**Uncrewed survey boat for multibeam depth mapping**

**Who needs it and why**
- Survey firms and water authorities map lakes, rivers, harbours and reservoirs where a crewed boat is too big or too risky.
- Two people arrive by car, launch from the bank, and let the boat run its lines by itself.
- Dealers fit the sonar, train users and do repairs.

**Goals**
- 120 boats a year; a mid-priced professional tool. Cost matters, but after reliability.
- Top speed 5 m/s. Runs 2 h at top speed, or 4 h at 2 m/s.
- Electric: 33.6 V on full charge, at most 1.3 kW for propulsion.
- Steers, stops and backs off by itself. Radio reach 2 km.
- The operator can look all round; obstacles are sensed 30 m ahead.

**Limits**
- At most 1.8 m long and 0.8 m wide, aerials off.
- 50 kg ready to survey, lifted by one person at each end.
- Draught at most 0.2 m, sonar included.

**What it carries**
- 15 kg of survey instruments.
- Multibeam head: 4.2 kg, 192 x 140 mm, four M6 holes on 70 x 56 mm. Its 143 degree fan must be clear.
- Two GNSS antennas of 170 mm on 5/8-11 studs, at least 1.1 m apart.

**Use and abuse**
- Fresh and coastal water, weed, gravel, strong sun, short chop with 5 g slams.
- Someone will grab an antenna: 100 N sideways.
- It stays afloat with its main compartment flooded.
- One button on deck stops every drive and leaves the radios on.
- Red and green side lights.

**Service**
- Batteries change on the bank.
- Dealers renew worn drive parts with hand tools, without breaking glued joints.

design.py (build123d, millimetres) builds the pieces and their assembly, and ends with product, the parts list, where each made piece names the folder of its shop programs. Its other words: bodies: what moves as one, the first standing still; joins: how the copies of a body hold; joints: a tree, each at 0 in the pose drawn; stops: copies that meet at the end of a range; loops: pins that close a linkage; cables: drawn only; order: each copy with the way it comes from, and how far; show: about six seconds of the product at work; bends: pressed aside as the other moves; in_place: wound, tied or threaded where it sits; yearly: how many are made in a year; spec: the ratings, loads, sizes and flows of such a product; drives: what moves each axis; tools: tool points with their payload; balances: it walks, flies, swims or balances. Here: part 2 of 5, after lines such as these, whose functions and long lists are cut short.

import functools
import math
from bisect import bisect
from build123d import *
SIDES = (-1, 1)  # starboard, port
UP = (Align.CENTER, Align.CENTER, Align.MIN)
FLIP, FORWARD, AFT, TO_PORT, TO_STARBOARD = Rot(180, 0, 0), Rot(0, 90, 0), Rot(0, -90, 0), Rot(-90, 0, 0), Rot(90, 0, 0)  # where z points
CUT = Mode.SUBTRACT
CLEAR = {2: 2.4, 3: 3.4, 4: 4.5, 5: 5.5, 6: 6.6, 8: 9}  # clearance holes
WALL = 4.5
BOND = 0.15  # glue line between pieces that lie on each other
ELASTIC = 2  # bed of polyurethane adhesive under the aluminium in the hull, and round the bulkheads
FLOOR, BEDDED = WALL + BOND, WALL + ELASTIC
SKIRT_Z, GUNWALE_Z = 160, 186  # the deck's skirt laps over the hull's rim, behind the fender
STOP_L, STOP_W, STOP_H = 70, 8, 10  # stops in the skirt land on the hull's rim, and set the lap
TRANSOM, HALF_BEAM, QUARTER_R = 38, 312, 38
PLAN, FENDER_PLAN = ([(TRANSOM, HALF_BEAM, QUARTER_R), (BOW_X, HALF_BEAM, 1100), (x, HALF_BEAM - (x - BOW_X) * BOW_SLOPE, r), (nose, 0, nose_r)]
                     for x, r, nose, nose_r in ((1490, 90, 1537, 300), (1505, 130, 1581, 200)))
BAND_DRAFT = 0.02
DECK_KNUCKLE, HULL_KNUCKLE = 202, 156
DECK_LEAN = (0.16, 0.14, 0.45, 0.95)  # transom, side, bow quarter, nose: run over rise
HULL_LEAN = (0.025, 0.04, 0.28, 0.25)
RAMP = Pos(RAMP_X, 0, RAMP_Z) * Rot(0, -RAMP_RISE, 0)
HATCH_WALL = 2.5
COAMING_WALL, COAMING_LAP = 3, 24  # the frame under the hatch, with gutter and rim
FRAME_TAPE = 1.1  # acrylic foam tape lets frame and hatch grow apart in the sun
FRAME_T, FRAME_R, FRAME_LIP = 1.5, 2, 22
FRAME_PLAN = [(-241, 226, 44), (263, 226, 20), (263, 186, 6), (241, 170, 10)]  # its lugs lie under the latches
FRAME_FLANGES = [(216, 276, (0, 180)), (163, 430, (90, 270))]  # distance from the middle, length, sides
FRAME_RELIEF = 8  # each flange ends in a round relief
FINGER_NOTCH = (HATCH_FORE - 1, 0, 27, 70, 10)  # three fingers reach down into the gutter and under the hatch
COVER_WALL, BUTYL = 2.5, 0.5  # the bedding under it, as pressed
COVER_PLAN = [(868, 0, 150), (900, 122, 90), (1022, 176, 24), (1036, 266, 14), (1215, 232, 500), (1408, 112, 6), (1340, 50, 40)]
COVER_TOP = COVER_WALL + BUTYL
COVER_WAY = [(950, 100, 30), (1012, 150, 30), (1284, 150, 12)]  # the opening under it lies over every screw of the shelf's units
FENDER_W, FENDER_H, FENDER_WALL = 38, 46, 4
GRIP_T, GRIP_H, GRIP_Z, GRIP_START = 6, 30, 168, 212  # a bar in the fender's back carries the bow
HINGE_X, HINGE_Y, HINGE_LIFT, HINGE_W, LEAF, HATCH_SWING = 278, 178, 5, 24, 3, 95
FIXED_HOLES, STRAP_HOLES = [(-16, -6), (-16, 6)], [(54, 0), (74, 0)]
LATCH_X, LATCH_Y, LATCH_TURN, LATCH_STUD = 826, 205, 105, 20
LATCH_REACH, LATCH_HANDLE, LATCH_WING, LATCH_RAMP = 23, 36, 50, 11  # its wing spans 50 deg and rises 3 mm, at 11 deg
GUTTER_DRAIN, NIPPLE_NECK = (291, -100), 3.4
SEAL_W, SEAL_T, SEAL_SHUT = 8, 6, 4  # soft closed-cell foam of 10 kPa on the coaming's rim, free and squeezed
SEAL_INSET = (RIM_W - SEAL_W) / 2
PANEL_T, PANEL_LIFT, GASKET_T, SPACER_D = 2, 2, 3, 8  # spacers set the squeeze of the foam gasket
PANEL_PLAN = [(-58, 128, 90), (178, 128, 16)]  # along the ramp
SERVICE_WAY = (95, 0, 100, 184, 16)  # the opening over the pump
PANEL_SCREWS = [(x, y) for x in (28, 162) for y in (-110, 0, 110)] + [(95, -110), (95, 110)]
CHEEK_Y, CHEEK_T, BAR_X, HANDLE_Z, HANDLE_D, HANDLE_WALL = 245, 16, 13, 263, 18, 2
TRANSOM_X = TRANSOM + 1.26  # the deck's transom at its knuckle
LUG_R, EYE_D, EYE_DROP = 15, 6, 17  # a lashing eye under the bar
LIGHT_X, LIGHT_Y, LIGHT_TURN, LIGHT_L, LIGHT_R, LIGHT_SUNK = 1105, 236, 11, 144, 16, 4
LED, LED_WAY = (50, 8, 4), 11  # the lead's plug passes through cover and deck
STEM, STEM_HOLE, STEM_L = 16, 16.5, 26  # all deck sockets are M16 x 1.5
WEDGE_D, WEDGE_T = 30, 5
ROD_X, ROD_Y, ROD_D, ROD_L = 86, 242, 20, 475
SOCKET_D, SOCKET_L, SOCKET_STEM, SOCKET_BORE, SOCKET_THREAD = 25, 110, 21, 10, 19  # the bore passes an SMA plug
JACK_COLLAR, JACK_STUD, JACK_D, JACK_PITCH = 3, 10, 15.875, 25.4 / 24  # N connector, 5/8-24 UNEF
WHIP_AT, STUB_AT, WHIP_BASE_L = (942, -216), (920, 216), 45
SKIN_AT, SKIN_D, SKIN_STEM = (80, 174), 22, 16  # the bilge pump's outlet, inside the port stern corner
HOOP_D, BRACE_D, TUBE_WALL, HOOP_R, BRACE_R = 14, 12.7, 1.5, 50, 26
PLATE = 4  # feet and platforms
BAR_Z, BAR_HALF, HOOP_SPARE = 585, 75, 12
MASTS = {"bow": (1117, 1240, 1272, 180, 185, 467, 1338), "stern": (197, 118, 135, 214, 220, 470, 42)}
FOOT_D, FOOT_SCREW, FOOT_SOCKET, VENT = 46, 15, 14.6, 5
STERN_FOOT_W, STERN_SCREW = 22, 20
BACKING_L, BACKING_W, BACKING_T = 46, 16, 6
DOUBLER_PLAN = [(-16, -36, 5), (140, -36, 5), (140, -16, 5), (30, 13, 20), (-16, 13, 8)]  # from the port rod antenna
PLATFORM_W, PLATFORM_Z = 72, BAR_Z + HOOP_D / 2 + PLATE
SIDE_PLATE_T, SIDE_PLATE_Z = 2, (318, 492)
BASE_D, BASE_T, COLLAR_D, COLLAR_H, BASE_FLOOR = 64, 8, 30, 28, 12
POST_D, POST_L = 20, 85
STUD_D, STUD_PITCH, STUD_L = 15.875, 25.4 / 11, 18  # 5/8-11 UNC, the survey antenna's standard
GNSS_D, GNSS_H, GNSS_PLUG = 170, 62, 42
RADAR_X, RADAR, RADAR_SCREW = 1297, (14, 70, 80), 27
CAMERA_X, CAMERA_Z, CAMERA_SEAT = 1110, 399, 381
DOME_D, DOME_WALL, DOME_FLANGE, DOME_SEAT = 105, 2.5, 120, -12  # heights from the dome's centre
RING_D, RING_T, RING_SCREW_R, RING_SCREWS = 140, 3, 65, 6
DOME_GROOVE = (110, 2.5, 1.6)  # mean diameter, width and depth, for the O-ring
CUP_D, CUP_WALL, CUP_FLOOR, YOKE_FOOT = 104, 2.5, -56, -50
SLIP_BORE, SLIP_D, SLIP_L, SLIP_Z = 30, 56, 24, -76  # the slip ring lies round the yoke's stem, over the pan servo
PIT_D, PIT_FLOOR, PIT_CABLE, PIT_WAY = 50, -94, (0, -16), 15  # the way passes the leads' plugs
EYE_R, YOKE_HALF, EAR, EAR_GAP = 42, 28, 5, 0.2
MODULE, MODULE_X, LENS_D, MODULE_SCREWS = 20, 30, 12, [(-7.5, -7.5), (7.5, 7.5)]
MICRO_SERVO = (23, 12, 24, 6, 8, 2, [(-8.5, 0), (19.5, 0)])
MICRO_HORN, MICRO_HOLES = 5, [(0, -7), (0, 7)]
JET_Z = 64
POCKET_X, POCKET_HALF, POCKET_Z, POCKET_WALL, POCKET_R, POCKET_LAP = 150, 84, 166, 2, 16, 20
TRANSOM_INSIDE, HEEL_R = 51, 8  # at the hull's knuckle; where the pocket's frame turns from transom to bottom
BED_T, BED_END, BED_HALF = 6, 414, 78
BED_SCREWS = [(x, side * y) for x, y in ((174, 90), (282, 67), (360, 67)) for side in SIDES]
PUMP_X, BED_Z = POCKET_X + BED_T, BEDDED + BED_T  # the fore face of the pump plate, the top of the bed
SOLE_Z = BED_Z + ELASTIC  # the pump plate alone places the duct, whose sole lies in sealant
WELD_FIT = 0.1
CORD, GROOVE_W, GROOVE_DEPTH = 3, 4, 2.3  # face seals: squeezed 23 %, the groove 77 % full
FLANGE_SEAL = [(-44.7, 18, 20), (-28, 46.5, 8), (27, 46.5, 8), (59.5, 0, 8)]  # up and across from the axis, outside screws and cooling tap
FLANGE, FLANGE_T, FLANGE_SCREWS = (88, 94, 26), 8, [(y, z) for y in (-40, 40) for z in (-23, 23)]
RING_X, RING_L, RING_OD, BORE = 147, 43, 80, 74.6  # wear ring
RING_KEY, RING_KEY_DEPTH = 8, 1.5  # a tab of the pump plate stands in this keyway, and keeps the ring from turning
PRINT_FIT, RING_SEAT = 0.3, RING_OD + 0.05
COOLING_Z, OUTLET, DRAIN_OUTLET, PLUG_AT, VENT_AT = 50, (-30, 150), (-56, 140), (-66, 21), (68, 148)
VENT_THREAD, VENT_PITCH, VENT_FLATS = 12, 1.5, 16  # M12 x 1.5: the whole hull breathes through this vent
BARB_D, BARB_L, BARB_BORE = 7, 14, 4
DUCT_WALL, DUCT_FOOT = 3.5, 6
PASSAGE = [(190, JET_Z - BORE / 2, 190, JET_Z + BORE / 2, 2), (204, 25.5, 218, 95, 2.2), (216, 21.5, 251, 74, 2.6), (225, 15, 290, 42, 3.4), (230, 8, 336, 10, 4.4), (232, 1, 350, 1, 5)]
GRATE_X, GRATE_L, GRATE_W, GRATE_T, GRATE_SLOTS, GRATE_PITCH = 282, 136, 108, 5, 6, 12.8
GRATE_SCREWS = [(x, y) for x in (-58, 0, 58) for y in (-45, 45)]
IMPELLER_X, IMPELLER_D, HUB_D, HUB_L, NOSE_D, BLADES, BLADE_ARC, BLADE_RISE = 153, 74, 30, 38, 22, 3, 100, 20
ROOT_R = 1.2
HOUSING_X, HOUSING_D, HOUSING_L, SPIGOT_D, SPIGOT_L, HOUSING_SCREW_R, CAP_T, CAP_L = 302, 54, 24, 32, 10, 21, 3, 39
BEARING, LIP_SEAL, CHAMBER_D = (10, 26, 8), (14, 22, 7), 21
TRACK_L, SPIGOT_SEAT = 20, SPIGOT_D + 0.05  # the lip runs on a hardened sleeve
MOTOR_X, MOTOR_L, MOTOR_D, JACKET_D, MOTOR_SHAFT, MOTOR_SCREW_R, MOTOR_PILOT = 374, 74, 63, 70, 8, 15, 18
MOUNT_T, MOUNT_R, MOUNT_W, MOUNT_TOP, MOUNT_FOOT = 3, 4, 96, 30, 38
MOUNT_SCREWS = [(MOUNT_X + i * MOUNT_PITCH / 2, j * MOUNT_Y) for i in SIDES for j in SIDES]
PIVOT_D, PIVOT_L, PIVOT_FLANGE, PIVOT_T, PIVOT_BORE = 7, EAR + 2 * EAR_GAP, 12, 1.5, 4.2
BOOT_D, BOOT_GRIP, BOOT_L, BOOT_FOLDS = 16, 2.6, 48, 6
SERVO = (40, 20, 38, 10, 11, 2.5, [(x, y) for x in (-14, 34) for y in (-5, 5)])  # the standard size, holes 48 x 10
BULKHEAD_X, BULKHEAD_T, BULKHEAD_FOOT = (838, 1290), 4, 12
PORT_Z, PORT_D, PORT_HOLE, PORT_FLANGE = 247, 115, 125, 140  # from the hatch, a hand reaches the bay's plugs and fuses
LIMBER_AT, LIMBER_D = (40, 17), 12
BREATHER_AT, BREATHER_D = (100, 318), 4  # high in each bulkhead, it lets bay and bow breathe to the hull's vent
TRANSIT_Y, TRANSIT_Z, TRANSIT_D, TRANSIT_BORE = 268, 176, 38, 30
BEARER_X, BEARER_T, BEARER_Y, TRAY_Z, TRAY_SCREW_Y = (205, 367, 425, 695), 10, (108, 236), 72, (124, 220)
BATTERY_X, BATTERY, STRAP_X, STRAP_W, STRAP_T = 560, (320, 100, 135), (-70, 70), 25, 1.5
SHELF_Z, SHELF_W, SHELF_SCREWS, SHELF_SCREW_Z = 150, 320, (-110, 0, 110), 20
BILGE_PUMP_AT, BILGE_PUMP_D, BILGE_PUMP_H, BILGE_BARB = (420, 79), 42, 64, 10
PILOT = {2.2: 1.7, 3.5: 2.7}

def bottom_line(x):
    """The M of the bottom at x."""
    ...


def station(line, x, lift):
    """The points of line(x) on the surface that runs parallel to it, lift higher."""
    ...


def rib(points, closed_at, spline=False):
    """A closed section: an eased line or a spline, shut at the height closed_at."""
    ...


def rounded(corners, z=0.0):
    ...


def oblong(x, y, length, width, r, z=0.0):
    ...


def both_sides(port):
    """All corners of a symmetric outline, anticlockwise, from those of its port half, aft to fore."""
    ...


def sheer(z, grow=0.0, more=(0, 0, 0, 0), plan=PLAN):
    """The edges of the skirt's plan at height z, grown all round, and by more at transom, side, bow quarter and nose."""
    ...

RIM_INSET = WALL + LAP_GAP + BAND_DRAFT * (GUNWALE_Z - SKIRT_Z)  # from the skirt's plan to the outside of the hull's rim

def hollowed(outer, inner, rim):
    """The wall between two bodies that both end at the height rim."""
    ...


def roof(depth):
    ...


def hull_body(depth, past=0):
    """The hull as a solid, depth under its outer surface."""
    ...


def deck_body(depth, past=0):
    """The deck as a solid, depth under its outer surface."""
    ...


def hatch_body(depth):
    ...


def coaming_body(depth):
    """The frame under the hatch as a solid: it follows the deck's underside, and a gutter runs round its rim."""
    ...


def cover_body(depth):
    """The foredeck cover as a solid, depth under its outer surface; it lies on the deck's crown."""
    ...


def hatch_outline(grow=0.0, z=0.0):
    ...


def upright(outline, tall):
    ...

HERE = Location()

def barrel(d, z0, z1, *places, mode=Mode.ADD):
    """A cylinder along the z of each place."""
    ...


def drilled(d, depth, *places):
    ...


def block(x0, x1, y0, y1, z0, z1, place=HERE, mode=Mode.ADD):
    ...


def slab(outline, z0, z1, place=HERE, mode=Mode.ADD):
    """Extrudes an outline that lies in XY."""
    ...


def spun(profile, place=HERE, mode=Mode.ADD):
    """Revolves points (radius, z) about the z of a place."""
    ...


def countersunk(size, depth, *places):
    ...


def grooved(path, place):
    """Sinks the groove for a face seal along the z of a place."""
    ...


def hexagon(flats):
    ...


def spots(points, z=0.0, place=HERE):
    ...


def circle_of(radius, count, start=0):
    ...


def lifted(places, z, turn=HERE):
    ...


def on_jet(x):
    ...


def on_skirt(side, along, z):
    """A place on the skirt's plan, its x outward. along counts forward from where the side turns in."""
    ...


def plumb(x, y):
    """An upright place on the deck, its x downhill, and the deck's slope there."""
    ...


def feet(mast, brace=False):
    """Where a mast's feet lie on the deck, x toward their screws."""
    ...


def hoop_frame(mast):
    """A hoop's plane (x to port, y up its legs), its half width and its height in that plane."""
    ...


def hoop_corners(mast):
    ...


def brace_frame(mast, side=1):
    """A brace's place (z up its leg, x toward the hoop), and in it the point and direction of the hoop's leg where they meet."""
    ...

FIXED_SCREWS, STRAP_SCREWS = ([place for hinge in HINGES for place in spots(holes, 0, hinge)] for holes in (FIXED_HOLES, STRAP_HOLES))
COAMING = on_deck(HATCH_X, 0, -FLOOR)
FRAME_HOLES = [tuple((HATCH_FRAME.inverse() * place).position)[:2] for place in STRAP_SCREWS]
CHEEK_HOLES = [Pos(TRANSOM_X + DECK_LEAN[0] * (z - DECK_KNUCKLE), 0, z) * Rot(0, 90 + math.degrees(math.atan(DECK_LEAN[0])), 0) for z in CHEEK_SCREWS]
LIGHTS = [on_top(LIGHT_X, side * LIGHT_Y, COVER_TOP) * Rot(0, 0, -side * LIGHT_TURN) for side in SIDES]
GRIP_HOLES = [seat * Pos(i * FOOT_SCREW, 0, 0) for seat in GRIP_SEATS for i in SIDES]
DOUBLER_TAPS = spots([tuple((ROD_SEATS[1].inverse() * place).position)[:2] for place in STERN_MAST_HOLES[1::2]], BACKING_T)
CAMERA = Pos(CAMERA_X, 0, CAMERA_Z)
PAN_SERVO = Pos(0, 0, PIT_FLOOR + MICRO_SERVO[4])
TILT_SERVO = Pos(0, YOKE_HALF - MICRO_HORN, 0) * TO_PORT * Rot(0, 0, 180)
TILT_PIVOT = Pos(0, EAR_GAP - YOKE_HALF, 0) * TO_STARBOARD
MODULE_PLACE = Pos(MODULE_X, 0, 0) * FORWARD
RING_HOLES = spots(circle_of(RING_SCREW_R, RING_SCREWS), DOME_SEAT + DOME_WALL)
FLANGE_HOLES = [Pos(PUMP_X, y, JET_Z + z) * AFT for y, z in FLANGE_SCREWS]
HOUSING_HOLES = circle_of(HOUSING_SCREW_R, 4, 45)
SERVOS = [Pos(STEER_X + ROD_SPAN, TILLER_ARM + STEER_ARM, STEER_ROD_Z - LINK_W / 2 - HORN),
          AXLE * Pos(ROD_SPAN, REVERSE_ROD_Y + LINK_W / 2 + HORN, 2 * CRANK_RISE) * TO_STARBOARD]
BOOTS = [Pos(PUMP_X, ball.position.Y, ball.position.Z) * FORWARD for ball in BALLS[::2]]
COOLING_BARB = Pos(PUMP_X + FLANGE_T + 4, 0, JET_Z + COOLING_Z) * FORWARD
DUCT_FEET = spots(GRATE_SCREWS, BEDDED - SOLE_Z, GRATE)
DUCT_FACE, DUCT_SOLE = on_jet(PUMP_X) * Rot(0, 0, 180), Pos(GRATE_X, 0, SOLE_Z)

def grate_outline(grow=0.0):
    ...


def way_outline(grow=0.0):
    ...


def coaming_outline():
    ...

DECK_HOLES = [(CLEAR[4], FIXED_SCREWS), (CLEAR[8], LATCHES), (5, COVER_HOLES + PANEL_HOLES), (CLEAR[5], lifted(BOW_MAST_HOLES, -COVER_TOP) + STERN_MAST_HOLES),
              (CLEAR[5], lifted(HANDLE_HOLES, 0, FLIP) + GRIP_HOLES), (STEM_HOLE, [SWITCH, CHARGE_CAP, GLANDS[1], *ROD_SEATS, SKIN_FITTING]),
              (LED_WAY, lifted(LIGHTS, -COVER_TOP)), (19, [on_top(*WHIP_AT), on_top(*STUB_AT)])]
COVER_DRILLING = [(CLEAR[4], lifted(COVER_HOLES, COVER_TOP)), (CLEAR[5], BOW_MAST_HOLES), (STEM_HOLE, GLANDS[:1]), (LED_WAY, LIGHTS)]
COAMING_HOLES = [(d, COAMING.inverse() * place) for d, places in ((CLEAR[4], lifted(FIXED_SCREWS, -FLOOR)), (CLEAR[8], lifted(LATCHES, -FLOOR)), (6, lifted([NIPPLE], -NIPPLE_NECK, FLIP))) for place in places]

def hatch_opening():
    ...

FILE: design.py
def make_deck():
    with BuildPart() as deck:
        add(hollowed(deck_body(0), deck_body(WALL), SKIRT_Z))
        add([upright(Pos(0, 0, 250) * hatch_opening(), 120), upright(rounded(both_sides(COVER_WAY), 270), 130),
             upright(RAMP * oblong(*SERVICE_WAY), 30).moved(Pos(0, 0, -20)),
             *(place * Solid.make_cylinder(d / 2, WALL + 4, Plane.XY.offset(-WALL - 2)) for d, places in DECK_HOLES for place in places)], mode=CUT)
    return deck.part


def make_seam_bond():
    """The adhesive between the deck's skirt and the hull's rim, as cured."""
    draft = BAND_DRAFT * (GUNWALE_Z - SKIRT_Z)
    with BuildPart() as bond:
        for low, high, mode in ((WALL, WALL + draft, Mode.ADD), (RIM_INSET + draft, RIM_INSET, CUT)):
            add(Solid.make_loft([Wire(sheer(SKIRT_Z, -low)), Wire(sheer(GUNWALE_Z, -high))], ruled=True), mode=mode)
        drilled(CLEAR[5], RIM_INSET + 2, *GRIP_HOLES)
    return bond.part


def stop_section():
    """x outward from the inside of the skirt, y up from the hull's rim."""
    return [(0, 0), (-BAND_DRAFT * STOP_H, STOP_H), (-STOP_W, STOP_H), (-STOP_W, 0)]


def make_deck_stop():
    with BuildPart() as stop:
        with BuildSketch():
            Polygon(*stop_section(), align=None)
        extrude(amount=STOP_L / 2, both=True)
    return stop.part


def make_coaming():
    """Its origin lies in the middle of the way, level with its flange."""
    level = COAMING.inverse()
    with BuildPart() as coaming:
        add(level * coaming_body(0))
        slab(coaming_outline(), -50, 10, mode=Mode.INTERSECT)
        add(level * coaming_body(COAMING_WALL), mode=CUT)
        slab(way_outline(), -50, 10, mode=CUT)
        for d, place in COAMING_HOLES:
            drilled(d, COAMING_WALL + 1, place)
    return coaming.part


def hatch_edge():
    return (Face(hatch_outline()) - Face(oblong(*FINGER_NOTCH))).face().outer_wire()


def make_hatch():
    with BuildPart() as hatch:
        add(hatch_body(0))
        slab(hatch_edge(), 260, 360, mode=Mode.INTERSECT)
        add(hatch_body(HATCH_WALL), mode=CUT)
        drilled(CLEAR[4], HATCH_WALL + 1, *STRAP_SCREWS)
    return hatch.part


def frame_window():
    length, width = (2 * (flange[0] + FRAME_R + FRAME_T) for flange in FRAME_FLANGES)
    return oblong(0, 0, length, width, 2)


FRAME_RELIEFS = [tuple(Vector(x + FRAME_R + FRAME_T, side * (length + FRAME_RELIEF) / 2).rotate(Axis.Z, turn))[:2]
                 for x, length, turns in FRAME_FLANGES for turn in turns for side in SIDES]


def make_hatch_frame():
    """It bears on the seal, and takes the hinges' torque. Its bonded face lies at z = 0."""
    with BuildPart() as frame:
        slab(rounded(both_sides(FRAME_PLAN)), 0, FRAME_T)
        slab(frame_window(), 0, FRAME_T, mode=CUT)
        drilled(FRAME_RELIEF, FRAME_T, *spots(FRAME_RELIEFS, FRAME_T))
        for x, length, turns in FRAME_FLANGES:
            for turn in turns:
                folded([(x, FRAME_LIP), (x, 0), (x + 8, 0)], FRAME_T, FRAME_R, length, Rot(0, 0, turn))
        drilled(CLEAR[4], FRAME_T, *spots(FRAME_HOLES, FRAME_T))
    return frame.part


def make_frame_tape():
    with BuildPart() as tape:
        slab(rounded(both_sides(FRAME_PLAN)), -FRAME_TAPE, 0)
        slab(frame_window(), -FRAME_TAPE, 0, mode=CUT)
        drilled(CLEAR[4], FRAME_TAPE, *spots(FRAME_HOLES))
    return tape.part


def make_hatch_seal():
    with BuildPart() as seal:
        slab(way_outline(SEAL_INSET + SEAL_W), 0, SEAL_T)
        slab(way_outline(SEAL_INSET), 0, SEAL_T, mode=CUT)
    return seal.part


def make_foredeck_cover():
    with BuildPart() as cover:
        add(cover_body(0))
        slab(rounded(both_sides(COVER_PLAN)), 250, 400, mode=Mode.INTERSECT)
        add(cover_body(COVER_WALL), mode=CUT)
        barrel(CUP_D + 2, -60, 0, CAMERA, mode=CUT)
        for d, places in COVER_DRILLING:
            drilled(d, COVER_WALL + 1.5, *places)
    return cover.part


def make_cover_bedding():
    """The butyl between cover and deck, as pressed. It lies round every screw and lead there."""
    lap = upright(rounded(both_sides(COVER_PLAN), 250), 150)
    with BuildPart() as bedding:
        add(roof(COVER_WALL - COVER_TOP) & lap)
        add([roof(0), upright(rounded(both_sides(COVER_WAY), 270), 130)], mode=CUT)
        for d, places in COVER_DRILLING:
            drilled(d, COVER_TOP + 2, *places)
    return bedding.part


def make_stern_panel():
    with BuildPart() as panel:
        slab(rounded(both_sides(PANEL_PLAN)), 0, PANEL_T)
        drilled(CLEAR[4], PANEL_T, *spots(PANEL_SCREWS, PANEL_T))
    return panel.part


def make_panel_gasket():
    x, y, length, width, _ = SERVICE_WAY
    with BuildPart() as gasket:
        slab(oblong(x, y, length + 54, width + 56, 12), 0, GASKET_T)
        slab(oblong(*SERVICE_WAY), 0, GASKET_T, mode=CUT)
        drilled(SPACER_D, GASKET_T, *spots(PANEL_SCREWS, GASKET_T))
    return gasket.part


def grip_strip(inside):
    """The grip bar's outline, seen from above, with its inner face so far outside the fender's plan."""
    ends = [tuple((on_skirt(1, GRIP_START, 0) * Pos(x, 0, 0)).position)[:2] for x in (-20, 20)]
    ahead = Face(rounded(both_sides([(*ends[0], 1), (*ends[1], 1), (1620, ends[1][1], 1)])))
    outer, inner = (Face(Wire(sheer(0, grow, plan=FENDER_PLAN))) for grow in (GRIP_T - BOND, inside))
    return ((outer - inner) & ahead).face().outer_wire()


def make_grip_bar():
    """It is screwed through skirt and rim on both bow quarters, and spans the gap ahead of the nose."""
    with BuildPart() as bar:
        slab(grip_strip(-BOND), GRIP_Z, GRIP_Z + GRIP_H)
        drilled(CLEAR[5], GRIP_T + 1, *lifted(GRIP_HOLES, GRIP_T))
    return bar.part


def make_fender():
    """A hollow D section, from cheek to cheek round the bow, where its back is cut open for the grip bar."""
    end = CHEEK_Y + CHEEK_T / 2 + 1
    round_bow = sheer(SKIRT_Z, 0.1, plan=FENDER_PLAN)[:-1]
    first, last = round_bow[0] @ 0, round_bow[-1] @ 1
    path = Wire([Edge.make_line((first.X, -end, SKIRT_Z), first), *round_bow, Edge.make_line(last, (last.X, end, SKIRT_Z))])
    with BuildPart() as fender:
        with BuildSketch(Plane((first.X, -end, SKIRT_Z), x_dir=(-1, 0, 0), z_dir=(0, 1, 0))):
            for inset, mode in ((0, Mode.ADD), (FENDER_WALL, CUT)):
                add(Face(rounded([(inset, inset, 1), (FENDER_W - inset, inset, 21 - inset), (FENDER_W - inset, FENDER_H - inset, 21 - inset),
                                  (inset - BAND_DRAFT * FENDER_H, FENDER_H - inset, 1)])), mode=mode)
        sweep(path=path, is_frenet=False)
        slab(grip_strip(-3), GRIP_Z, GRIP_Z + GRIP_H, mode=CUT)
    return fender.part


@functools.cache
def bulkhead_outline(k):
    """x to port, y up. It stands on the keel by a foot, and keeps the adhesive's gap to the shell where that is narrower."""
    plane = Plane.YZ.offset(BULKHEAD_X[k] + k * BULKHEAD_T)
    panes = [plane * Pos(0, GUNWALE_Z + ELASTIC + way * 150) * Face.make_rect(800, 300) for way in SIDES]
    lower, upper = (plane.to_local_coords((pane & body).face()) for pane, body in zip(panes, (hull_body(BEDDED, ELASTIC), deck_body(BEDDED))))
    return (lower + upper + Pos(0, FLOOR + 5) * Face.make_rect(BULKHEAD_FOOT, 10)).face().outer_wire()


def make_bulkhead(k):
    with BuildPart() as bulkhead:
        slab(bulkhead_outline(k), 0, BULKHEAD_T)
        drilled(CLEAR[4], BULKHEAD_T, *spots([(y, SHELF_Z + SHELF_SCREW_Z) for y in SHELF_SCREWS], BULKHEAD_T))
        drilled(BREATHER_D, BULKHEAD_T, Pos(*BREATHER_AT, BULKHEAD_T))
        if k == 0:
            drilled(TRANSIT_D, BULKHEAD_T, *spots([(side * TRANSIT_Y, TRANSIT_Z) for side in SIDES], BULKHEAD_T))
            drilled(PORT_HOLE, BULKHEAD_T, Pos(0, PORT_Z, BULKHEAD_T))
            drilled(LIMBER_D, BULKHEAD_T, Pos(*LIMBER_AT, BULKHEAD_T))
    return bulkhead.part


def make_bulkhead_bond(k):
    """The adhesive round a bulkhead, as cured."""
    plane = Plane.YZ.offset(BULKHEAD_X[k])
    with BuildPart() as bond:
        for z, body in ((GUNWALE_Z - 300, hull_body(WALL)), (GUNWALE_Z, deck_body(WALL))):
            add(plane.location.inverse() * (body & plane * Pos(-400, z, 0) * Solid.make_box(800, 300, BULKHEAD_T)).solid())
        slab(bulkhead_outline(k), -1, BULKHEAD_T + 1, mode=CUT)
        block(-BULKHEAD_FOOT / 2, BULKHEAD_FOOT / 2, 0, 10, -1, BULKHEAD_T + 1, mode=CUT)
    return bond.part


def make_inspection_ring():
    with BuildPart() as ring:
        spun([(PORT_D / 2, -10), (PORT_HOLE / 2 - 1, -10), (PORT_HOLE / 2 - 0.5, 0), (PORT_FLANGE / 2, 0), (PORT_FLANGE / 2 - 1, 4), (PORT_D / 2, 4)])
    return ring.part


def make_inspection_lid():
    r = PORT_D / 2
    with BuildPart() as lid:
        spun([(0, -8), (r, -8), (r, 4), (r + 4, 4), (r + 4, 6), (r - 3, 6), (r - 3, -6), (0, -6)])
        block(-4, 4, 2 - r, r - 2, -6, 6)  # grip
    return lid.part


def make_limber_valve():
    """A duckbill lets water out of the bay to the bilge pump, and none in."""
    r = LIMBER_D / 2
    with BuildPart() as valve:
        spun([(r - 2, -BULKHEAD_T - 2), (r + 2, -BULKHEAD_T - 2), (r + 2, -BULKHEAD_T), (r, -BULKHEAD_T), (r, 0), (r + 1.5, 0), (r - 1, 4), (1, 16), (0, 16), (0, 14), (r - 2, 3)])
    return valve.part


BEARER_HOLES = [Pos(y, TRAY_Z, BEARER_T / 2) * TO_PORT for y in TRAY_SCREW_Y]


def make_bearer():
    """It sits astride a tunnel. Its x runs outboard and its y up."""
    section_plane = Plane.YZ.offset(BATTERY_X)
    with BuildPart() as bearer:
        extrude(section_plane.to_local_coords(Face(rib(station(bottom_line, BATTERY_X, FLOOR), 300))), BEARER_T, dir=(0, 0, 1))
        block(*BEARER_Y, 0, TRAY_Z, 0, BEARER_T, mode=Mode.INTERSECT)
        drilled(PILOT[3.5], 14, *BEARER_HOLES)
    return bearer.part


def make_foam(size):
    with BuildPart() as foam:
        Box(*size)
    return foam.part


# ==== Deck gear

def make_hinge_leaf():
    half = HINGE_W / 2
    axis = Pos(0, 0, HINGE_LIFT) * TO_PORT
    with BuildPart() as leaf:
        slab(rounded([(-24, -half, 5), (0, -half, 0.5), (0, half, 0.5), (-24, half, 5)]), 0, LEAF)
        barrel(9.6, -half, half, axis)
        block(-5.3, 6, -5.2, 5.2, 0, 12, mode=CUT)
        barrel(4, -half, half, axis)
        countersunk(4, LEAF, *spots(FIXED_HOLES, LEAF))
    return leaf.part


def make_hinge_strap():
    half = HINGE_W / 2
    axis = Pos(0, 0, HINGE_LIFT) * TO_PORT
    with BuildPart() as strap:
        slab(rounded([(5.3, -half, 1), (86, 3 - half, 8), (86, half - 3, 8), (5.3, half, 1)]), 0, LEAF)
        block(0, 6, -5, 5, 0, LEAF)
        barrel(9.6, -5, 5, axis)
        block(-7.5, -2, -5, 5, LEAF - HINGE_LIFT, 2, Pos(0, 0, HINGE_LIFT) * Rot(0, HATCH_SWING, 0))  # stop
        barrel(4.1, -half, half, axis, mode=CUT)
        countersunk(4, LEAF, *spots(STRAP_HOLES, LEAF))
    return strap.part


def make_latch_base():
    with BuildPart() as base:
        spun([(0, -LATCH_STUD), (4, -LATCH_STUD), (4, 0), (10, 0), (10, 2), (3, 2), (3, 7), (5, 7), (5, 9), (0, 9)])
        with BuildSketch(Plane.XY.offset(0.5)):
            SlotArc(Edge.make_circle(7, start_angle=0, end_angle=LATCH_TURN), 2.55)
        extrude(amount=2, mode=CUT)
    return base.part


def make_latch_lever():
    """Its wing rides up on the hatch, and draws it down."""
    wing = [(0, 0), *(Vector(-2 * LATCH_REACH, 0).rotate(Axis.Z, a) for a in (12, -LATCH_WING))]
    with BuildPart() as lever:
        barrel(2 * LATCH_REACH, 0, 6.9)
        slab(Wire.make_polygon(wing), 0, 6.9, mode=Mode.INTERSECT)
        barrel(28, 0, 2.1, mode=CUT)
        block(-30, 0, 0, 30, -10, 0, Pos(0, 1, 0) * Rot(LATCH_RAMP, 0, 0), CUT)
        slab(oblong((LATCH_HANDLE - 8) / 2, 0, LATCH_HANDLE + 8, 14, 6.5), 2.1, 6.9)
        block(0, 30, -8, 8, -10, 0, Pos(20, 0, 2.1) * Rot(0, -8, 0), CUT)  # the handle clears the step of the foredeck
        slab(oblong(LATCH_HANDLE - 10, 0, 18, 6, 2.5), 6.9, 11)  # thumb piece
        barrel(2.5, 0.7, 3, Pos(7, 0, 0))  # stop pin
        barrel(17, 2.1, 6.9)
        drilled(6.1, 8, Pos(0, 0, 7))
    return lever.part


def make_gutter_nipple():
    with BuildPart() as nipple:
        spun([(BARB_BORE / 2, -NIPPLE_NECK), (3, -NIPPLE_NECK), (3, 0), (4.5, 0), (4.5, 3), *barb_profile(BARB_BORE)])
    return nipple.part


def cheek_outline():
    """x forward, y up."""
    def transom(z):
        return TRANSOM_X + DECK_LEAN[0] * (z - DECK_KNUCKLE)

    top, knee = HANDLE_Z + LUG_R, DECK_KNUCKLE - (TRANSOM_X - TRANSOM) / DECK_LEAN[0]
    return rounded([(TRANSOM, 134, 6), (TRANSOM, knee, 10), (transom(238), 238, 3), (BAR_X + LUG_R, 238, 7), (BAR_X + LUG_R, top, 14.5), (BAR_X - LUG_R, top, 14.5),
                    (BAR_X - LUG_R, 232, 20), (-23, 208, 50), (-23, 160, 45), (2, 134, 30)])


# M5 holes and their depths: two for the transom, one for the bar's set screw
CHEEK_TAPS = [(Pos(0, 0, CHEEK_T / 2) * TO_PORT * place, depth) for place, depth in (*((hole, 13) for hole in CHEEK_HOLES), (Pos(BAR_X, 0, HANDLE_Z + LUG_R), 8))]


def make_handle_cheek():
    with BuildPart() as cheek:
        slab(cheek_outline(), 0, CHEEK_T)
        drilled(HANDLE_D + 0.1, CHEEK_T, Pos(BAR_X, HANDLE_Z, CHEEK_T))
        drilled(EYE_D, CHEEK_T, Pos(BAR_X, HANDLE_Z - EYE_DROP, CHEEK_T))
        for place, depth in CHEEK_TAPS:
            drilled(5, depth, place)
            drilled(4.2, depth + 3, place)
    return cheek.part


def make_handle_bar():
    with BuildPart() as bar:
        with BuildSketch():
            Circle(HANDLE_D / 2)
            Circle(HANDLE_D / 2 - HANDLE_WALL, mode=CUT)
        extrude(amount=CHEEK_Y + CHEEK_T / 2, both=True)
    return bar.part


def make_bar_plug():
    bore = HANDLE_D / 2 - HANDLE_WALL
    ribs = [point for z in (-2, -5, -8) for point in ((bore - 0.5, z), (bore + 0.25, z), (bore + 0.25, z - 1), (bore - 0.5, z - 2.5))]
    with BuildPart() as plug:
        spun([(0, 2), (HANDLE_D / 2 - 2, 2), (HANDLE_D / 2, 0.8), (HANDLE_D / 2, 0), (bore - 0.5, 0), *ribs, (bore - 2, -11), (bore - 2, 0), (0, 0)])
    return plug.part


def make_light_lens(side):
    place = LIGHTS[side > 0]
    with BuildPart() as lens:
        with BuildSketch(Plane.XZ.shift_origin((0, 0, -LIGHT_SUNK))):
            Ellipse(LIGHT_L / 2, LIGHT_R)
            split(bisect_by=Plane.XZ, keep=Keep.TOP)
        revolve(axis=Axis((0, 0, -LIGHT_SUNK), (1, 0, 0)))
        add(place.inverse() * roof(-COVER_TOP), mode=CUT)
        slab(oblong(0, 0, LED[0] + 2, LED[1] + 1, 1), -5, LED[2] + 2, mode=CUT)
    return lens.part


def make_led_module():
    with BuildPart() as led:
        Box(*LED, align=UP)
    return led.part


def make_wedge():
    """It stands an antenna upright on the foredeck's slope; a second one lies under the deck."""
    with BuildPart() as wedge:
        barrel(WEDGE_D, -WEDGE_T, WEDGE_T)
        block(-30, 30, -30, 30, -20, 0, Rot(0, plumb(*WHIP_AT)[1], 0), CUT)
        drilled(STEM_HOLE, 2 * WEDGE_T, Pos(0, 0, WEDGE_T))
    return wedge.part


SOCKET_PROFILE = [(STEM / 2 - 1.2, -SOCKET_STEM), (STEM / 2, 1.2 - SOCKET_STEM), (STEM / 2, -3), (STEM / 2 - 1.1, -3), (STEM / 2 - 1.1, 0), (SOCKET_D / 2, 0),
                  (SOCKET_D / 2, SOCKET_L - 1.5), (SOCKET_D / 2 - 1.5, SOCKET_L)]


def make_antenna_socket():
    with BuildPart() as socket:
        spun([(0, -SOCKET_STEM), *SOCKET_PROFILE, (0, SOCKET_L)])
        drilled(SOCKET_BORE, SOCKET_L + SOCKET_STEM, Pos(0, 0, SOCKET_L))  # for the coaxial lead
        drilled(STEM, SOCKET_THREAD, Pos(0, 0, SOCKET_L))  # M16 x 1.5
        drilled(STEM - 1.5, SOCKET_THREAD + 6, Pos(0, 0, SOCKET_L))
    return socket.part


def make_turned_unit(profile, stem=STEM_L):
    """A bought deck fitting on an M16 stem."""
    with BuildPart() as fitting:
        spun([(0, -stem), (STEM / 2, -stem), (STEM / 2, 0), *profile])
    return fitting.part


def make_antenna_jack():
    """It stays in the socket with its lead."""
    with BuildPart() as jack:
        barrel(STEM, -STEM, 0)
        slab(hexagon(19), 0, JACK_COLLAR)
        barrel(JACK_D, JACK_COLLAR, JACK_COLLAR + JACK_STUD)
    return jack.part


def make_rod_antenna():
    top = ROD_L - JACK_COLLAR
    with BuildPart() as rod:
        spun([(0, JACK_STUD + 2), (JACK_D / 2, JACK_STUD + 2), (JACK_D / 2, 0), (ROD_D / 2, 0), (ROD_D / 2, top - 2), (ROD_D / 2 - 2, top), (0, top)])
    return rod.part


def make_skin_fitting():
    end = -SKIN_STEM - BARB_L
    with BuildPart() as fitting:
        spun([(4, end), (BILGE_BARB / 2, end), (BILGE_BARB / 2, -SKIN_STEM), (STEM / 2, -SKIN_STEM), (STEM / 2, 0), (SKIN_D / 2, 0), (SKIN_D / 2 - 1, 2), (6, 3), (4, 2)])
    return fitting.part


def make_whip_base():
    return make_turned_unit([(14, 0), (14, 8), (12.5, 10), (12.5, WHIP_BASE_L - 8), (9, WHIP_BASE_L), (3, WHIP_BASE_L), (3, WHIP_BASE_L - 12), (0, WHIP_BASE_L - 12)])


def make_whip():
    with BuildPart() as whip:
        spun([(0, -10), (3, -10), (3, 0), (8, 0), (8, 48), (4, 62), (3, 120), (4.5, 122), (4.5, 162), (1.8, 166), (1.6, 372), (5, 376), (5, 420), (1.4, 424), (1.2, 628), (0, 629)])
    return whip.part


def make_stub_antenna():
    return make_turned_unit([(12, 0), (12, 8), (8, 18), (6.5, 66), (5, 69), (0, 69)])


def make_stop_switch():
    return make_turned_unit([(15, 0), (15, 5), (13, 7), (13, 12), (10, 15), (0, 16)])


def make_charge_socket():
    return make_turned_unit([(11, 0), (11, 7), (9, 9), (0, 9)])


def make_gland():
    with BuildPart() as gland:
        barrel(STEM, -15, 0)
        slab(hexagon(19), 0, 4)
        spun([(0, 4), (9, 4), (9, 13), (6.5, 18), (0, 18)])
        drilled(10, 34, Pos(0, 0, 18))
    return gland.part

# ==== Masts

def make_hoop(mast):
    plane, half, _ = hoop_frame(mast)
    with BuildPart() as hoop:
        with BuildLine() as centre_line:
            FilletPolyline(*hoop_corners(mast), radius=HOOP_R)
        with BuildSketch(Plane((-half, -HOOP_SPARE, 0), z_dir=(0, 1, 0))):
            Circle(HOOP_D / 2)
            Circle(HOOP_D / 2 - TUBE_WALL, mode=CUT)
        sweep(path=centre_line.line)
        for foot in feet(mast):  # mitred to the feet
            block(-40, 40, -40, 40, PLATE - 40, PLATE, plane.location.inverse() * foot, CUT)
    return hoop.part


def make_brace(mast):
    _, meet, way = brace_frame(mast)
    with BuildPart() as brace:
        with BuildLine(Plane.XZ) as centre_line:
            FilletPolyline((0, 0), (0, meet.Z), (meet.X, meet.Z), radius=BRACE_R)
        with BuildSketch():
            Circle(BRACE_D / 2)
            Circle(BRACE_D / 2 - TUBE_WALL, mode=CUT)
        sweep(path=centre_line.line)
        barrel(HOOP_D, -20, 20, Plane(meet, z_dir=way).location, mode=CUT)  # coped to the hoop
    return brace.part


def make_bow_foot(hole):
    with BuildPart() as foot:
        Cylinder(FOOT_D / 2, PLATE, align=UP)
        drilled(hole, PLATE, Pos(0, 0, PLATE))
        drilled(CLEAR[5], PLATE, *spots([(-FOOT_SCREW, 0), (FOOT_SCREW, 0)], PLATE))
    return foot.part


def make_stern_foot():
    with BuildPart() as foot:
        with BuildSketch():
            with Locations((STERN_SCREW / 2, 0)):
                SlotCenterToCenter(STERN_SCREW, STERN_FOOT_W)
            Circle(VENT / 2, mode=CUT)
            with Locations((STERN_SCREW, 0)):
                Circle(CLEAR[5] / 2, mode=CUT)
        extrude(amount=PLATE)
    return foot.part


BACKING_TAPS = spots([(-FOOT_SCREW, 0), (FOOT_SCREW, 0)], BACKING_T)


def make_backing_plate():
    with BuildPart() as plate:
        slab(oblong(0, 0, BACKING_L, BACKING_W, 5), 0, BACKING_T)
        drilled(5, BACKING_T, *BACKING_TAPS)  # M5
    return plate.part


def make_stern_doubler():
    """Under a stern corner: it takes the mast's screws, and spreads a knock on the rod antenna."""
    with BuildPart() as doubler:
        slab(rounded(DOUBLER_PLAN), 0, BACKING_T)
        drilled(STEM_HOLE, BACKING_T, Pos(0, 0, BACKING_T))
        drilled(5, BACKING_T, *DOUBLER_TAPS)  # M5
    return doubler.part


def make_platform(mast):
    """Its origin lies under the antenna."""
    bar = MASTS[mast][2] - MASTS[mast][6]
    way = math.copysign(1, bar)
    with BuildPart() as platform:
        slab(rounded(both_sides(sorted([(bar + way * 12, PLATFORM_W / 2, 6), (-way * 42, PLATFORM_W / 2, 32)]))), 0, PLATE)
        drilled(CLEAR[8], PLATE, Pos(0, 0, PLATE))
        if mast == "bow":
            drilled(CLEAR[4], PLATE, *spots([(RADAR_X - MASTS[mast][6], side * RADAR_SCREW) for side in SIDES], PLATE))
    return platform.part


def make_side_plate():
    """x forward, y up."""
    hoop, brace = hoop_frame("stern")[0], Plane(brace_frame("stern")[0])
    fore, aft = ([origin.X + (z - origin.Z) * way.X / way.Z for z in SIDE_PLATE_Z] for origin, way in ((hoop.origin, hoop.y_dir), (brace.origin, brace.z_dir)))
    low, high = SIDE_PLATE_Z
    with BuildPart() as plate:
        slab(rounded([(aft[0] - 4, low, 4), (fore[0] + 4, low + 4, 4), (fore[1] + 4, high, 14), (aft[1] - 4, high, 30)]), 0, SIDE_PLATE_T)
    return plate.part


BASE_PROFILE = [(BASE_D / 2, 0), (BASE_D / 2, BASE_T - 2), (BASE_D / 2 - 2, BASE_T), (COLLAR_D / 2 + 2, BASE_T), (COLLAR_D / 2, BASE_T + 2), (COLLAR_D / 2, COLLAR_H - 1), (COLLAR_D / 2 - 1, COLLAR_H)]
BASE_BORE = [(POST_D / 2 + 0.55, COLLAR_H), (POST_D / 2 + 0.05, COLLAR_H - 0.5), (POST_D / 2 + 0.05, BASE_FLOOR), (CLEAR[8] / 2, BASE_FLOOR)]
POST_PROFILE = [(POST_D / 2 - 1, 0), (POST_D / 2, 1), (POST_D / 2, POST_L), (6.3, POST_L), (6.3, POST_L + 4), (STUD_D / 2, POST_L + 4), (STUD_D / 2, POST_L + STUD_L - 1.6), (STUD_D / 2 - 1.6, POST_L + STUD_L)]
POST_TAP = 18


def make_post_base():
    with BuildPart() as base:
        spun([*BASE_PROFILE, *BASE_BORE, (CLEAR[8] / 2, 0)])
    return base.part


def make_antenna_post():
    with BuildPart() as post:
        spun([(0, 0), *POST_PROFILE, (0, POST_L + STUD_L)])
        drilled(8, POST_TAP, FLIP)  # M8
        drilled(6.8, POST_TAP + 5, FLIP)
    return post.part


def make_gnss_antenna():
    r = GNSS_D / 2
    with BuildPart() as antenna:
        with BuildSketch(Plane.XZ):
            with BuildLine():
                Polyline((0, GNSS_H), (0, STUD_L + 2), (STUD_D / 2, STUD_L + 2), (STUD_D / 2, 0), (17, 0), (19, 9), (r - 8, 32), (r, 35), (r, 43), (r - 6, 48))
                TangentArc((0, GNSS_H), (r - 6, 48), tangent=(1, 0))
            make_face()
        revolve(axis=Axis.Z)
        barrel(12, 4, 26, Pos(GNSS_PLUG, 0, 0))  # TNC socket
    return antenna.part


def make_radar():
    depth, width, tall = RADAR
    with BuildPart() as radar:
        slab(oblong(tall / 2, 0, tall, width, 3), -depth / 2, depth / 2, FORWARD)
        barrel(9, 0, 6, Pos(-depth / 2, 22, -tall + 16) * AFT)
        drilled(4, 8, *spots([(0, side * RADAR_SCREW) for side in SIDES]))
    return radar.part


# ==== Camera

def make_servo_case(sizes, hole):
    length, width, tall, end, depth, tab, holes = sizes
    reach = max(x for x, _ in holes) - min(x for x, _ in holes) + 1.4 * hole
    with BuildPart() as case:
        slab(oblong(length / 2 - end, 0, length, width, 1.5), -tall, 0)
        slab(oblong(length / 2 - end, 0, reach + 1, width - 0.5, 1.5), -depth, tab - depth)
        drilled(hole, tab, *spots(holes, tab - depth))
        drilled(5.1, 4, HERE)
    return case.part


def make_micro_horn():
    with BuildPart() as horn:
        barrel(5, -3, MICRO_HORN)
        slab(oblong(0, 0, 7, 20, 3), MICRO_HORN / 2, MICRO_HORN)
        drilled(2, MICRO_HORN / 2, *spots(MICRO_HOLES, MICRO_HORN))
    return horn.part


def servo_window(sizes):
    length, width, _, end = sizes[:4]
    return oblong(length / 2 - end, 0, length + 2 * PRINT_FIT, width + 2 * PRINT_FIT, 2)


def servo_seat(sizes, place, screw, deep):
    """Cuts the window for a servo's case and the pilot holes for its screws."""
    _, _, tall, _, depth, _, holes = sizes
    slab(servo_window(sizes), -tall - 1, 0, place, CUT)
    drilled(PILOT[screw], deep, *spots(holes, -depth, place))


def stepped(steps, start):
    """The profile of steps, each a diameter and the height at which it ends."""
    return [(d / 2, z) for (d, end), begin in zip(steps, [start, *(z for _, z in steps)]) for z in (begin, end)]


CUP_RIM, CUP_FOOT = DOME_SEAT + DOME_WALL, PIT_FLOOR - 5
CUP_OUTSIDE = stepped([(PIT_D + 2 * CUP_WALL, SLIP_Z - CUP_WALL), (SLIP_D + PRINT_FIT + 2 * CUP_WALL, CUP_FLOOR - CUP_WALL), (CUP_D, CAMERA_SEAT - CAMERA_Z), (RING_D, CUP_RIM)], CUP_FOOT)
CUP_INSIDE = stepped([(DOME_FLANGE + 0.6, DOME_SEAT), (CUP_D - 2 * CUP_WALL, CUP_FLOOR), (SLIP_D + PRINT_FIT, SLIP_Z), (PIT_D, PIT_FLOOR)], CUP_RIM)


def make_camera_base():
    d, width, depth = DOME_GROOVE
    with BuildPart() as base:
        spun([(0, CUP_FOOT), *CUP_OUTSIDE, *CUP_INSIDE, (0, PIT_FLOOR)])
        spun([((d + i * width) / 2, DOME_SEAT - j * depth) for i, j in ((-1, 1), (1, 1), (1, 0), (-1, 0))], mode=CUT)
        drilled(4, 6.5, *RING_HOLES)
        servo_seat(MICRO_SERVO, PAN_SERVO, 2.2, 6)
        drilled(PIT_WAY, 6, Pos(*PIT_CABLE, PIT_FLOOR))
    return base.part


def make_dome():
    with BuildPart() as dome:
        barrel(DOME_FLANGE, DOME_SEAT, DOME_SEAT + DOME_WALL)
        for d, mode in ((DOME_D, Mode.ADD), (DOME_D - 2 * DOME_WALL, CUT)):
            Sphere(d / 2, arc_size1=0, align=UP, mode=mode)
            barrel(d, DOME_SEAT, 0, mode=mode)
    return dome.part


def make_dome_ring():
    with BuildPart() as ring:
        with BuildSketch():
            Circle(RING_D / 2)
            Circle(DOME_D / 2 + 0.5, mode=CUT)
            with PolarLocations(RING_SCREW_R, RING_SCREWS):
                Circle(CLEAR[3] / 2, mode=CUT)
        extrude(amount=RING_T)
    return ring.part


def make_camera_yoke():
    horn = PAN_SERVO.position.Z + MICRO_HORN
    with BuildPart() as yoke:
        with BuildSketch(Plane.XZ):
            Circle(30)
            Polygon((-12, YOKE_FOOT), (12, YOKE_FOOT), (28, -10), (-28, -10), align=None)
        extrude(amount=YOKE_HALF + EAR, both=True)
        block(-40, 40, -YOKE_HALF, YOKE_HALF, YOKE_FOOT + EAR, 40, mode=CUT)
        barrel(SLIP_BORE - 0.2, horn, YOKE_FOOT + EAR)  # a hollow stem, through the slip ring
        barrel(SLIP_BORE - 8, horn + EAR, 0, mode=CUT)
        drilled(CLEAR[2], EAR, *spots(MICRO_HOLES, MICRO_HORN + EAR, PAN_SERVO), *spots(MICRO_HOLES, MICRO_HORN + EAR, TILT_SERVO))
        drilled(PIVOT_D + PRINT_FIT, PIVOT_L, TILT_PIVOT * Pos(0, 0, PIVOT_L))
    return yoke.part


def make_slip_ring_rotor():
    bore = SLIP_BORE / 2
    with BuildPart() as rotor:
        spun([(bore, 0), (bore + 3, 0), (bore + 3, SLIP_L - 2), (bore + 9, SLIP_L - 2), (bore + 9, SLIP_L), (bore, SLIP_L)])
    return rotor.part


def make_camera_ball():
    room = MODULE / 2 + PRINT_FIT
    with BuildPart() as ball:
        Sphere(EYE_R, rotation=(90, 0, 0))
        block(-50, 50, EAR_GAP - YOKE_HALF, YOKE_HALF - EAR_GAP, -50, 50, mode=Mode.INTERSECT)
        hollow = Solid.make_sphere(EYE_R - 3) & Pos(-50, 3 - YOKE_HALF, -50) * Solid.make_box(100, 2 * YOKE_HALF - 6, 100)
        add(hollow - Pos(-26, -YOKE_HALF, -room - 3) * Solid.make_box(80, 2 * YOKE_HALF, 2 * room + 6), mode=CUT)  # a shell round a core
        slab(rounded([(-50, -50, 1), (4, -50, 1), (4, -room, 0.2), (MODULE_X, -room, 0.2), (MODULE_X, room, 0.2), (-50, room, 1)]), -room, room, TO_STARBOARD, CUT)  # module and lead
        drilled(8, 6, Pos(-10, 0, room + 4))
        drilled(LENS_D + 2 * PRINT_FIT, 14, MODULE_PLACE * Pos(0, 0, 13))
        drilled(CLEAR[2], EAR + 1, *spots(MODULE_SCREWS, EAR, MODULE_PLACE))
        barrel(4.6, EAR, 14, *spots(MODULE_SCREWS, 0, MODULE_PLACE), mode=CUT)
        slab(oblong(5.5, 0, 36, 22, 3), -MICRO_SERVO[4], 10, TILT_SERVO, CUT)
        servo_seat(MICRO_SERVO, TILT_SERVO, 2.2, 6)
        drilled(5, 11, TILT_PIVOT)
    return ball.part


def make_camera_module():
    with BuildPart() as module:
        slab(oblong(0, 0, MODULE, MODULE, 1), -18, 0)
        barrel(LENS_D, 0, 11)
        drilled(2, 5, *spots(MODULE_SCREWS))
    return module.part


# ==== Waterjet

def transom_inside(z):
    return TRANSOM_INSIDE + HULL_LEAN[0] * (HULL_KNUCKLE - z)


HOOD_HALF, HOOD_TOP = POCKET_HALF + POCKET_WALL, POCKET_Z + POCKET_WALL
HOOD_BEND = POCKET_Z - POCKET_R  # where the hood's sides begin to bend
FRAME_HALF, FRAME_TOP = POCKET_HALF + POCKET_LAP, GUNWALE_Z - 3


def frame_x(z):
    """The pocket's aft face, which lies in the adhesive on the transom."""
    return transom_inside(z) + ELASTIC


def hood_side():
    """x forward, y up: the sides end flush with the frame, down the transom, round the heel and along the bottom."""
    aft = frame_x(HOOD_BEND)
    return Face(rounded([(frame_x(BEDDED), BEDDED, HEEL_R), (POCKET_X, BEDDED, 0.2), (POCKET_X, HOOD_TOP + 9, 1), (aft, HOOD_TOP + 9, 1), (aft, HOOD_BEND, 1)]))


def hood_outline(grow):
    """As seen from ahead: x to port, y up."""
    half, r = HOOD_HALF + grow, POCKET_R + POCKET_WALL + grow
    return rounded([(-half, -20, 1), (half, -20, 1), (half, HOOD_TOP + grow, r), (-half, HOOD_TOP + grow, r)])


def make_pocket_hood():
    with BuildPart() as hood:
        slab(hood_outline(0), TRANSOM, POCKET_X, Plane.YZ.location)
        slab(hood_outline(-POCKET_WALL), TRANSOM, POCKET_X, Plane.YZ.location, CUT)
        extrude(Plane.XZ * hood_side(), HOOD_HALF + 1, both=True, mode=Mode.INTERSECT)
    return hood.part


def make_pocket_frame():
    """One flange round the hood: across the transom, down it, round the heel and along the bottom to the bed."""
    with BuildPart() as frame:
        folded([(frame_x(FRAME_TOP), FRAME_TOP), (frame_x(BEDDED), BEDDED), (PUMP_X, BEDDED)], POCKET_WALL, HEEL_R - POCKET_WALL, 2 * FRAME_HALF)
        slab(hood_outline(WELD_FIT), TRANSOM, PUMP_X, Plane.YZ.location, CUT)
    return frame.part


PLATE_TAPS = [(6, Pos(*OUTLET, BED_T)), (6, Pos(*DRAIN_OUTLET, BED_T)), (8, Pos(*PLUG_AT, BED_T))]
VENT_TAP = Pos(*VENT_AT, BED_T)
PLATE_HOLES = [(BARB_BORE, Pos(0, JET_Z + COOLING_Z, BED_T)), *((CLEAR[4], Pos(y, JET_Z + z, BED_T)) for y, z in FLANGE_SCREWS)]


def make_pump_plate():
    """The pocket's front wall, which takes the thrust: x to port, y up."""
    with BuildPart() as plate:
        slab(hood_outline(0), 0, BED_T)
        block(-100, 100, -30, BEDDED, 0, BED_T, mode=CUT)
        drilled(RING_OD + 2 * PRINT_FIT, BED_T, Pos(0, JET_Z, BED_T))
        slab(oblong(0, JET_Z + RING_OD / 2, RING_KEY - 2 * PRINT_FIT, 2 * (RING_KEY_DEPTH - PRINT_FIT), 0.2), 0, BED_T)  # tab for the wear ring
        drilled(VENT_THREAD, BED_T, VENT_TAP)
        drilled(BOOT_D, BED_T, *[Pos(boot.position.Y, boot.position.Z, BED_T) for boot in BOOTS])
        for d, place in PLATE_TAPS + PLATE_HOLES:
            drilled(d, BED_T, place)
    return plate.part


BED_TAPS = spots([(MOTOR_X + x, y) for x, y in MOUNT_SCREWS] + BED_SCREWS, BED_T)
BED_HOLES = spots([(GRATE_X + x, y) for x, y in GRATE_SCREWS], BED_T)


def bed_outline(aft):
    return rounded(both_sides([(aft, FRAME_HALF, 0.5), (PUMP_X + 34, FRAME_HALF, 20), (PUMP_X + 64, BED_HALF, 20), (BED_END - 44, BED_HALF, 20), (BED_END, MOUNT_W / 2, 6)]))


def intake_window():
    return oblong(0, 0, 108, BORE, 14)


def sole_outline():
    return oblong(0, 0, GRATE_L + 3, GRATE_W + 5, 12.5)


def make_pump_bed():
    """It is bonded and screwed to the hull's bottom, and carries duct, grate and motor."""
    with BuildPart() as bed:
        slab(bed_outline(PUMP_X + WELD_FIT), 0, BED_T)
        slab(intake_window(), 0, BED_T, Pos(GRATE_X, 0, 0), CUT)
        drilled(CLEAR[4], BED_T, *BED_HOLES)
        drilled(4, BED_T, *BED_TAPS)  # M4
    return bed.part


def make_pocket_bedding():
    """The adhesive under frame, hood, pump plate and bed, as cured: it runs unbroken round notch and intake."""
    pocket = Face(rounded([(frame_x(GUNWALE_Z), GUNWALE_Z, 1), (frame_x(BEDDED), BEDDED, HEEL_R), (BED_END + 9, BEDDED, 1), (BED_END + 9, GUNWALE_Z, 1)]))
    with BuildPart() as bedding:
        add(hull_body(WALL) & upright(bed_outline(TRANSOM), FRAME_TOP))
        extrude(Plane.XZ * pocket, FRAME_HALF + 1, both=True, mode=CUT)
        slab(hood_outline(-POCKET_WALL), TRANSOM, POCKET_X, Plane.YZ.location, CUT)
        slab(grate_outline(1), 0, BEDDED + 1, Pos(GRATE_X, 0, 0), CUT)
        drilled(SPACER_D, BEDDED, *spots(BED_SCREWS, BEDDED))
    return bedding.part


def make_duct_bedding():
    """The sealant under the duct's sole, as cured."""
    with BuildPart() as bedding:
        slab(sole_outline(), -ELASTIC, 0)
        slab(intake_window(), -ELASTIC, 0, mode=CUT)
        drilled(CLEAR[4], ELASTIC, *spots(GRATE_SCREWS))
    return bedding.part


def barb_profile(bore):
    return [(BARB_D / 2, 3), (BARB_D / 2, BARB_L - 6), (BARB_D / 2 + 0.6, BARB_L - 6), (BARB_D / 2 - 0.4, BARB_L), (bore / 2, BARB_L)]


def make_hose_nipple():
    with BuildPart() as nipple:
        spun([(BARB_BORE / 2, -5), (3, -5), (3, 0), (5, 0), (5, 3), *barb_profile(BARB_BORE)])
    return nipple.part


def passage(grow):
    """The way from the intake to the wear ring as a solid, grown by a wall."""
    sections = []
    for x0, z0, x1, z1, power in PASSAGE:
        middle, up = Vector(x0 + x1, 0, z0 + z1) / 2, Vector(x1 - x0, 0, z1 - z0) / 2
        points = []
        for c, s in circle_of(1, 32):
            swell = (abs(c) ** power + abs(s) ** power) ** (-1 / power)
            points.append(middle + Vector(0, (BORE / 2 + grow) * s * swell, 0) - up * (c * swell * (1 + grow * (1 + 0.3 * (power - 2)) / up.length)))
        sections.append(Wire([Edge.make_spline(points, periodic=True, parameters=list(range(33)))]))
    return Solid.make_loft(sections)


def flange_seal():
    return rounded(both_sides(FLANGE_SEAL))


def make_face_seal(path):
    """An O-ring as it lies in its groove."""
    with BuildPart() as seal:
        with BuildSketch(Plane(path @ 0 + (0, 0, GROOVE_DEPTH / 2), z_dir=path % 0)):
            Circle(CORD / 2)
        sweep(path=Pos(0, 0, GROOVE_DEPTH / 2) * path)
    return seal.part


def make_intake_duct():
    ring_end = RING_X + RING_L
    steering, reverse = (place.position for place in SERVOS)
    tabs = SERVO[4]
    with BuildPart() as duct:
        add(passage(DUCT_WALL))
        slab(sole_outline(), 0, DUCT_FOOT, DUCT_SOLE)
        barrel(11, -12, -1, *DUCT_FEET)
        slab(flange_seal().offset_2d(4.5), 0, FLANGE_T + 4, DUCT_FACE)
        barrel(RING_OD + 2 * DUCT_WALL, PUMP_X, ring_end + DUCT_WALL, on_jet(0))
        block(0, BED_END, -BED_HALF, BED_HALF, -20, SOLE_Z, mode=CUT)
        spun([(0, 0), (BARB_D / 2, 0), *barb_profile(0)], COOLING_BARB)
        barrel(LIP_SEAL[0] + 10, 240, HOUSING_X, on_jet(0))
        barrel(HOUSING_D, HOUSING_X - 14, HOUSING_X, on_jet(0))
        block(275, HOUSING_X, -8, 8, JET_Z - 20, JET_Z)  # web under the shaft's tube
        for x in (-20, 30):  # servo pillars
            block(steering.X + x, steering.X + x + 10, steering.Y - 10, steering.Y + 10, steering.Z - tabs - 17, steering.Z - tabs)
            block(steering.X + x, steering.X + x + 10, steering.Y - 24, steering.Y - 3, SOLE_Z + 1, steering.Z - tabs - 8)
            block(reverse.X + x, reverse.X + x + 10, reverse.Y + tabs, reverse.Y + tabs + 24, SOLE_Z + 1, reverse.Z + 10)
        add(passage(0), mode=CUT)
        spun([(0, 0), (RING_SEAT / 2 + 0.6, 0), (RING_SEAT / 2, 0.6), (RING_SEAT / 2, ring_end - PUMP_X), (0, ring_end - PUMP_X)], on_jet(PUMP_X), CUT)
        barrel(HOUSING_D + 1, 0, HOUSING_L, on_jet(HOUSING_X), mode=CUT)
        barrel(LIP_SEAL[0] + 2, 200, HOUSING_X, on_jet(0), mode=CUT)
        spun([(0, 0), (SPIGOT_D / 2 + 0.8, 0), (SPIGOT_SEAT / 2, -1.5), (SPIGOT_SEAT / 2, -SPIGOT_L - 0.5), (0, -SPIGOT_L - 0.5)], on_jet(HOUSING_X), CUT)
        grooved(flange_seal(), DUCT_FACE)
        barrel(BARB_BORE, -FLANGE_T - 4, BARB_L, COOLING_BARB, mode=CUT)
        drilled(5, 9.5, *FLANGE_HOLES, *spots(HOUSING_HOLES, 0, on_jet(HOUSING_X)), *DUCT_FEET)
        for place in SERVOS:
            servo_seat(SERVO, place, 3.5, 13)
    return duct.part


def make_intake_grate():
    with BuildPart() as grate:
        with BuildSketch():
            add(Face(grate_outline()))
            with GridLocations(0, GRATE_PITCH, 1, GRATE_SLOTS):
                SlotOverall(104, GRATE_PITCH - 4.3, mode=CUT)
        extrude(amount=GRATE_T)
        countersunk(4, GRATE_T, *spots(GRATE_SCREWS, GRATE_T))
    return grate.part


RING_PROFILE = [(RING_OD / 2 - 0.6, 0), (RING_OD / 2, 0.6), (RING_OD / 2, RING_L - 0.6), (RING_OD / 2 - 0.6, RING_L)]


def make_wear_ring():
    with BuildPart() as ring:
        spun([(BORE / 2, 0), *RING_PROFILE, (BORE / 2, RING_L)])
        block(-RING_OD, RING_KEY_DEPTH - RING_OD / 2, -RING_KEY / 2, RING_KEY / 2, 0, RING_L, mode=CUT)
    return ring.part


def blade_section(reach, low, high):
    """Both faces run into the hub on a radius."""
    core, root = NOSE_D / 2, HUB_D / 2 - 0.1
    arcs = [Edge.make_tangent_arc((root + ROOT_R, 0, z), (-1, 0, 0), (root, 0, z + way * ROOT_R)) for z, way in ((low, -1), (high, 1))]
    tip = [(root + ROOT_R, 0, low), (reach, 0, low), (reach, 0, high), (root + ROOT_R, 0, high)]
    foot = [(root, 0, high + ROOT_R), (core, 0, high + ROOT_R), (core, 0, low - ROOT_R), (root, 0, low - ROOT_R)]
    return Wire([*Wire.make_polygon(tip, close=False).edges(), arcs[1], *Wire.make_polygon(foot, close=False).edges(), arcs[0]])


def blade(reach, below=None):
    """A right-handed blade out to reach, thin at both edges, or all that lies between its middle and the height below."""
    sections = []
    for k in range(9):
        z, half = 4 + BLADE_RISE * k / 8, 0.8 + 1.5 * math.sin(math.pi * k / 8)
        section = blade_section(reach, z - half, z + half) if below is None else Wire.make_polygon([(NOSE_D / 2, 0, below), (reach, 0, below), (reach, 0, z), (NOSE_D / 2, 0, z)])
        sections.append(Rot(0, 0, BLADE_ARC * k / 8) * section)
    return Solid.make_loft(sections)


HUB_PROFILE = [(HUB_D / 2, 0), (HUB_D / 2, HUB_L - 12), (NOSE_D / 2, HUB_L - 8), (NOSE_D / 2, HUB_L)]
KEY_TOP = BEARING[0] / 2 + 1.4
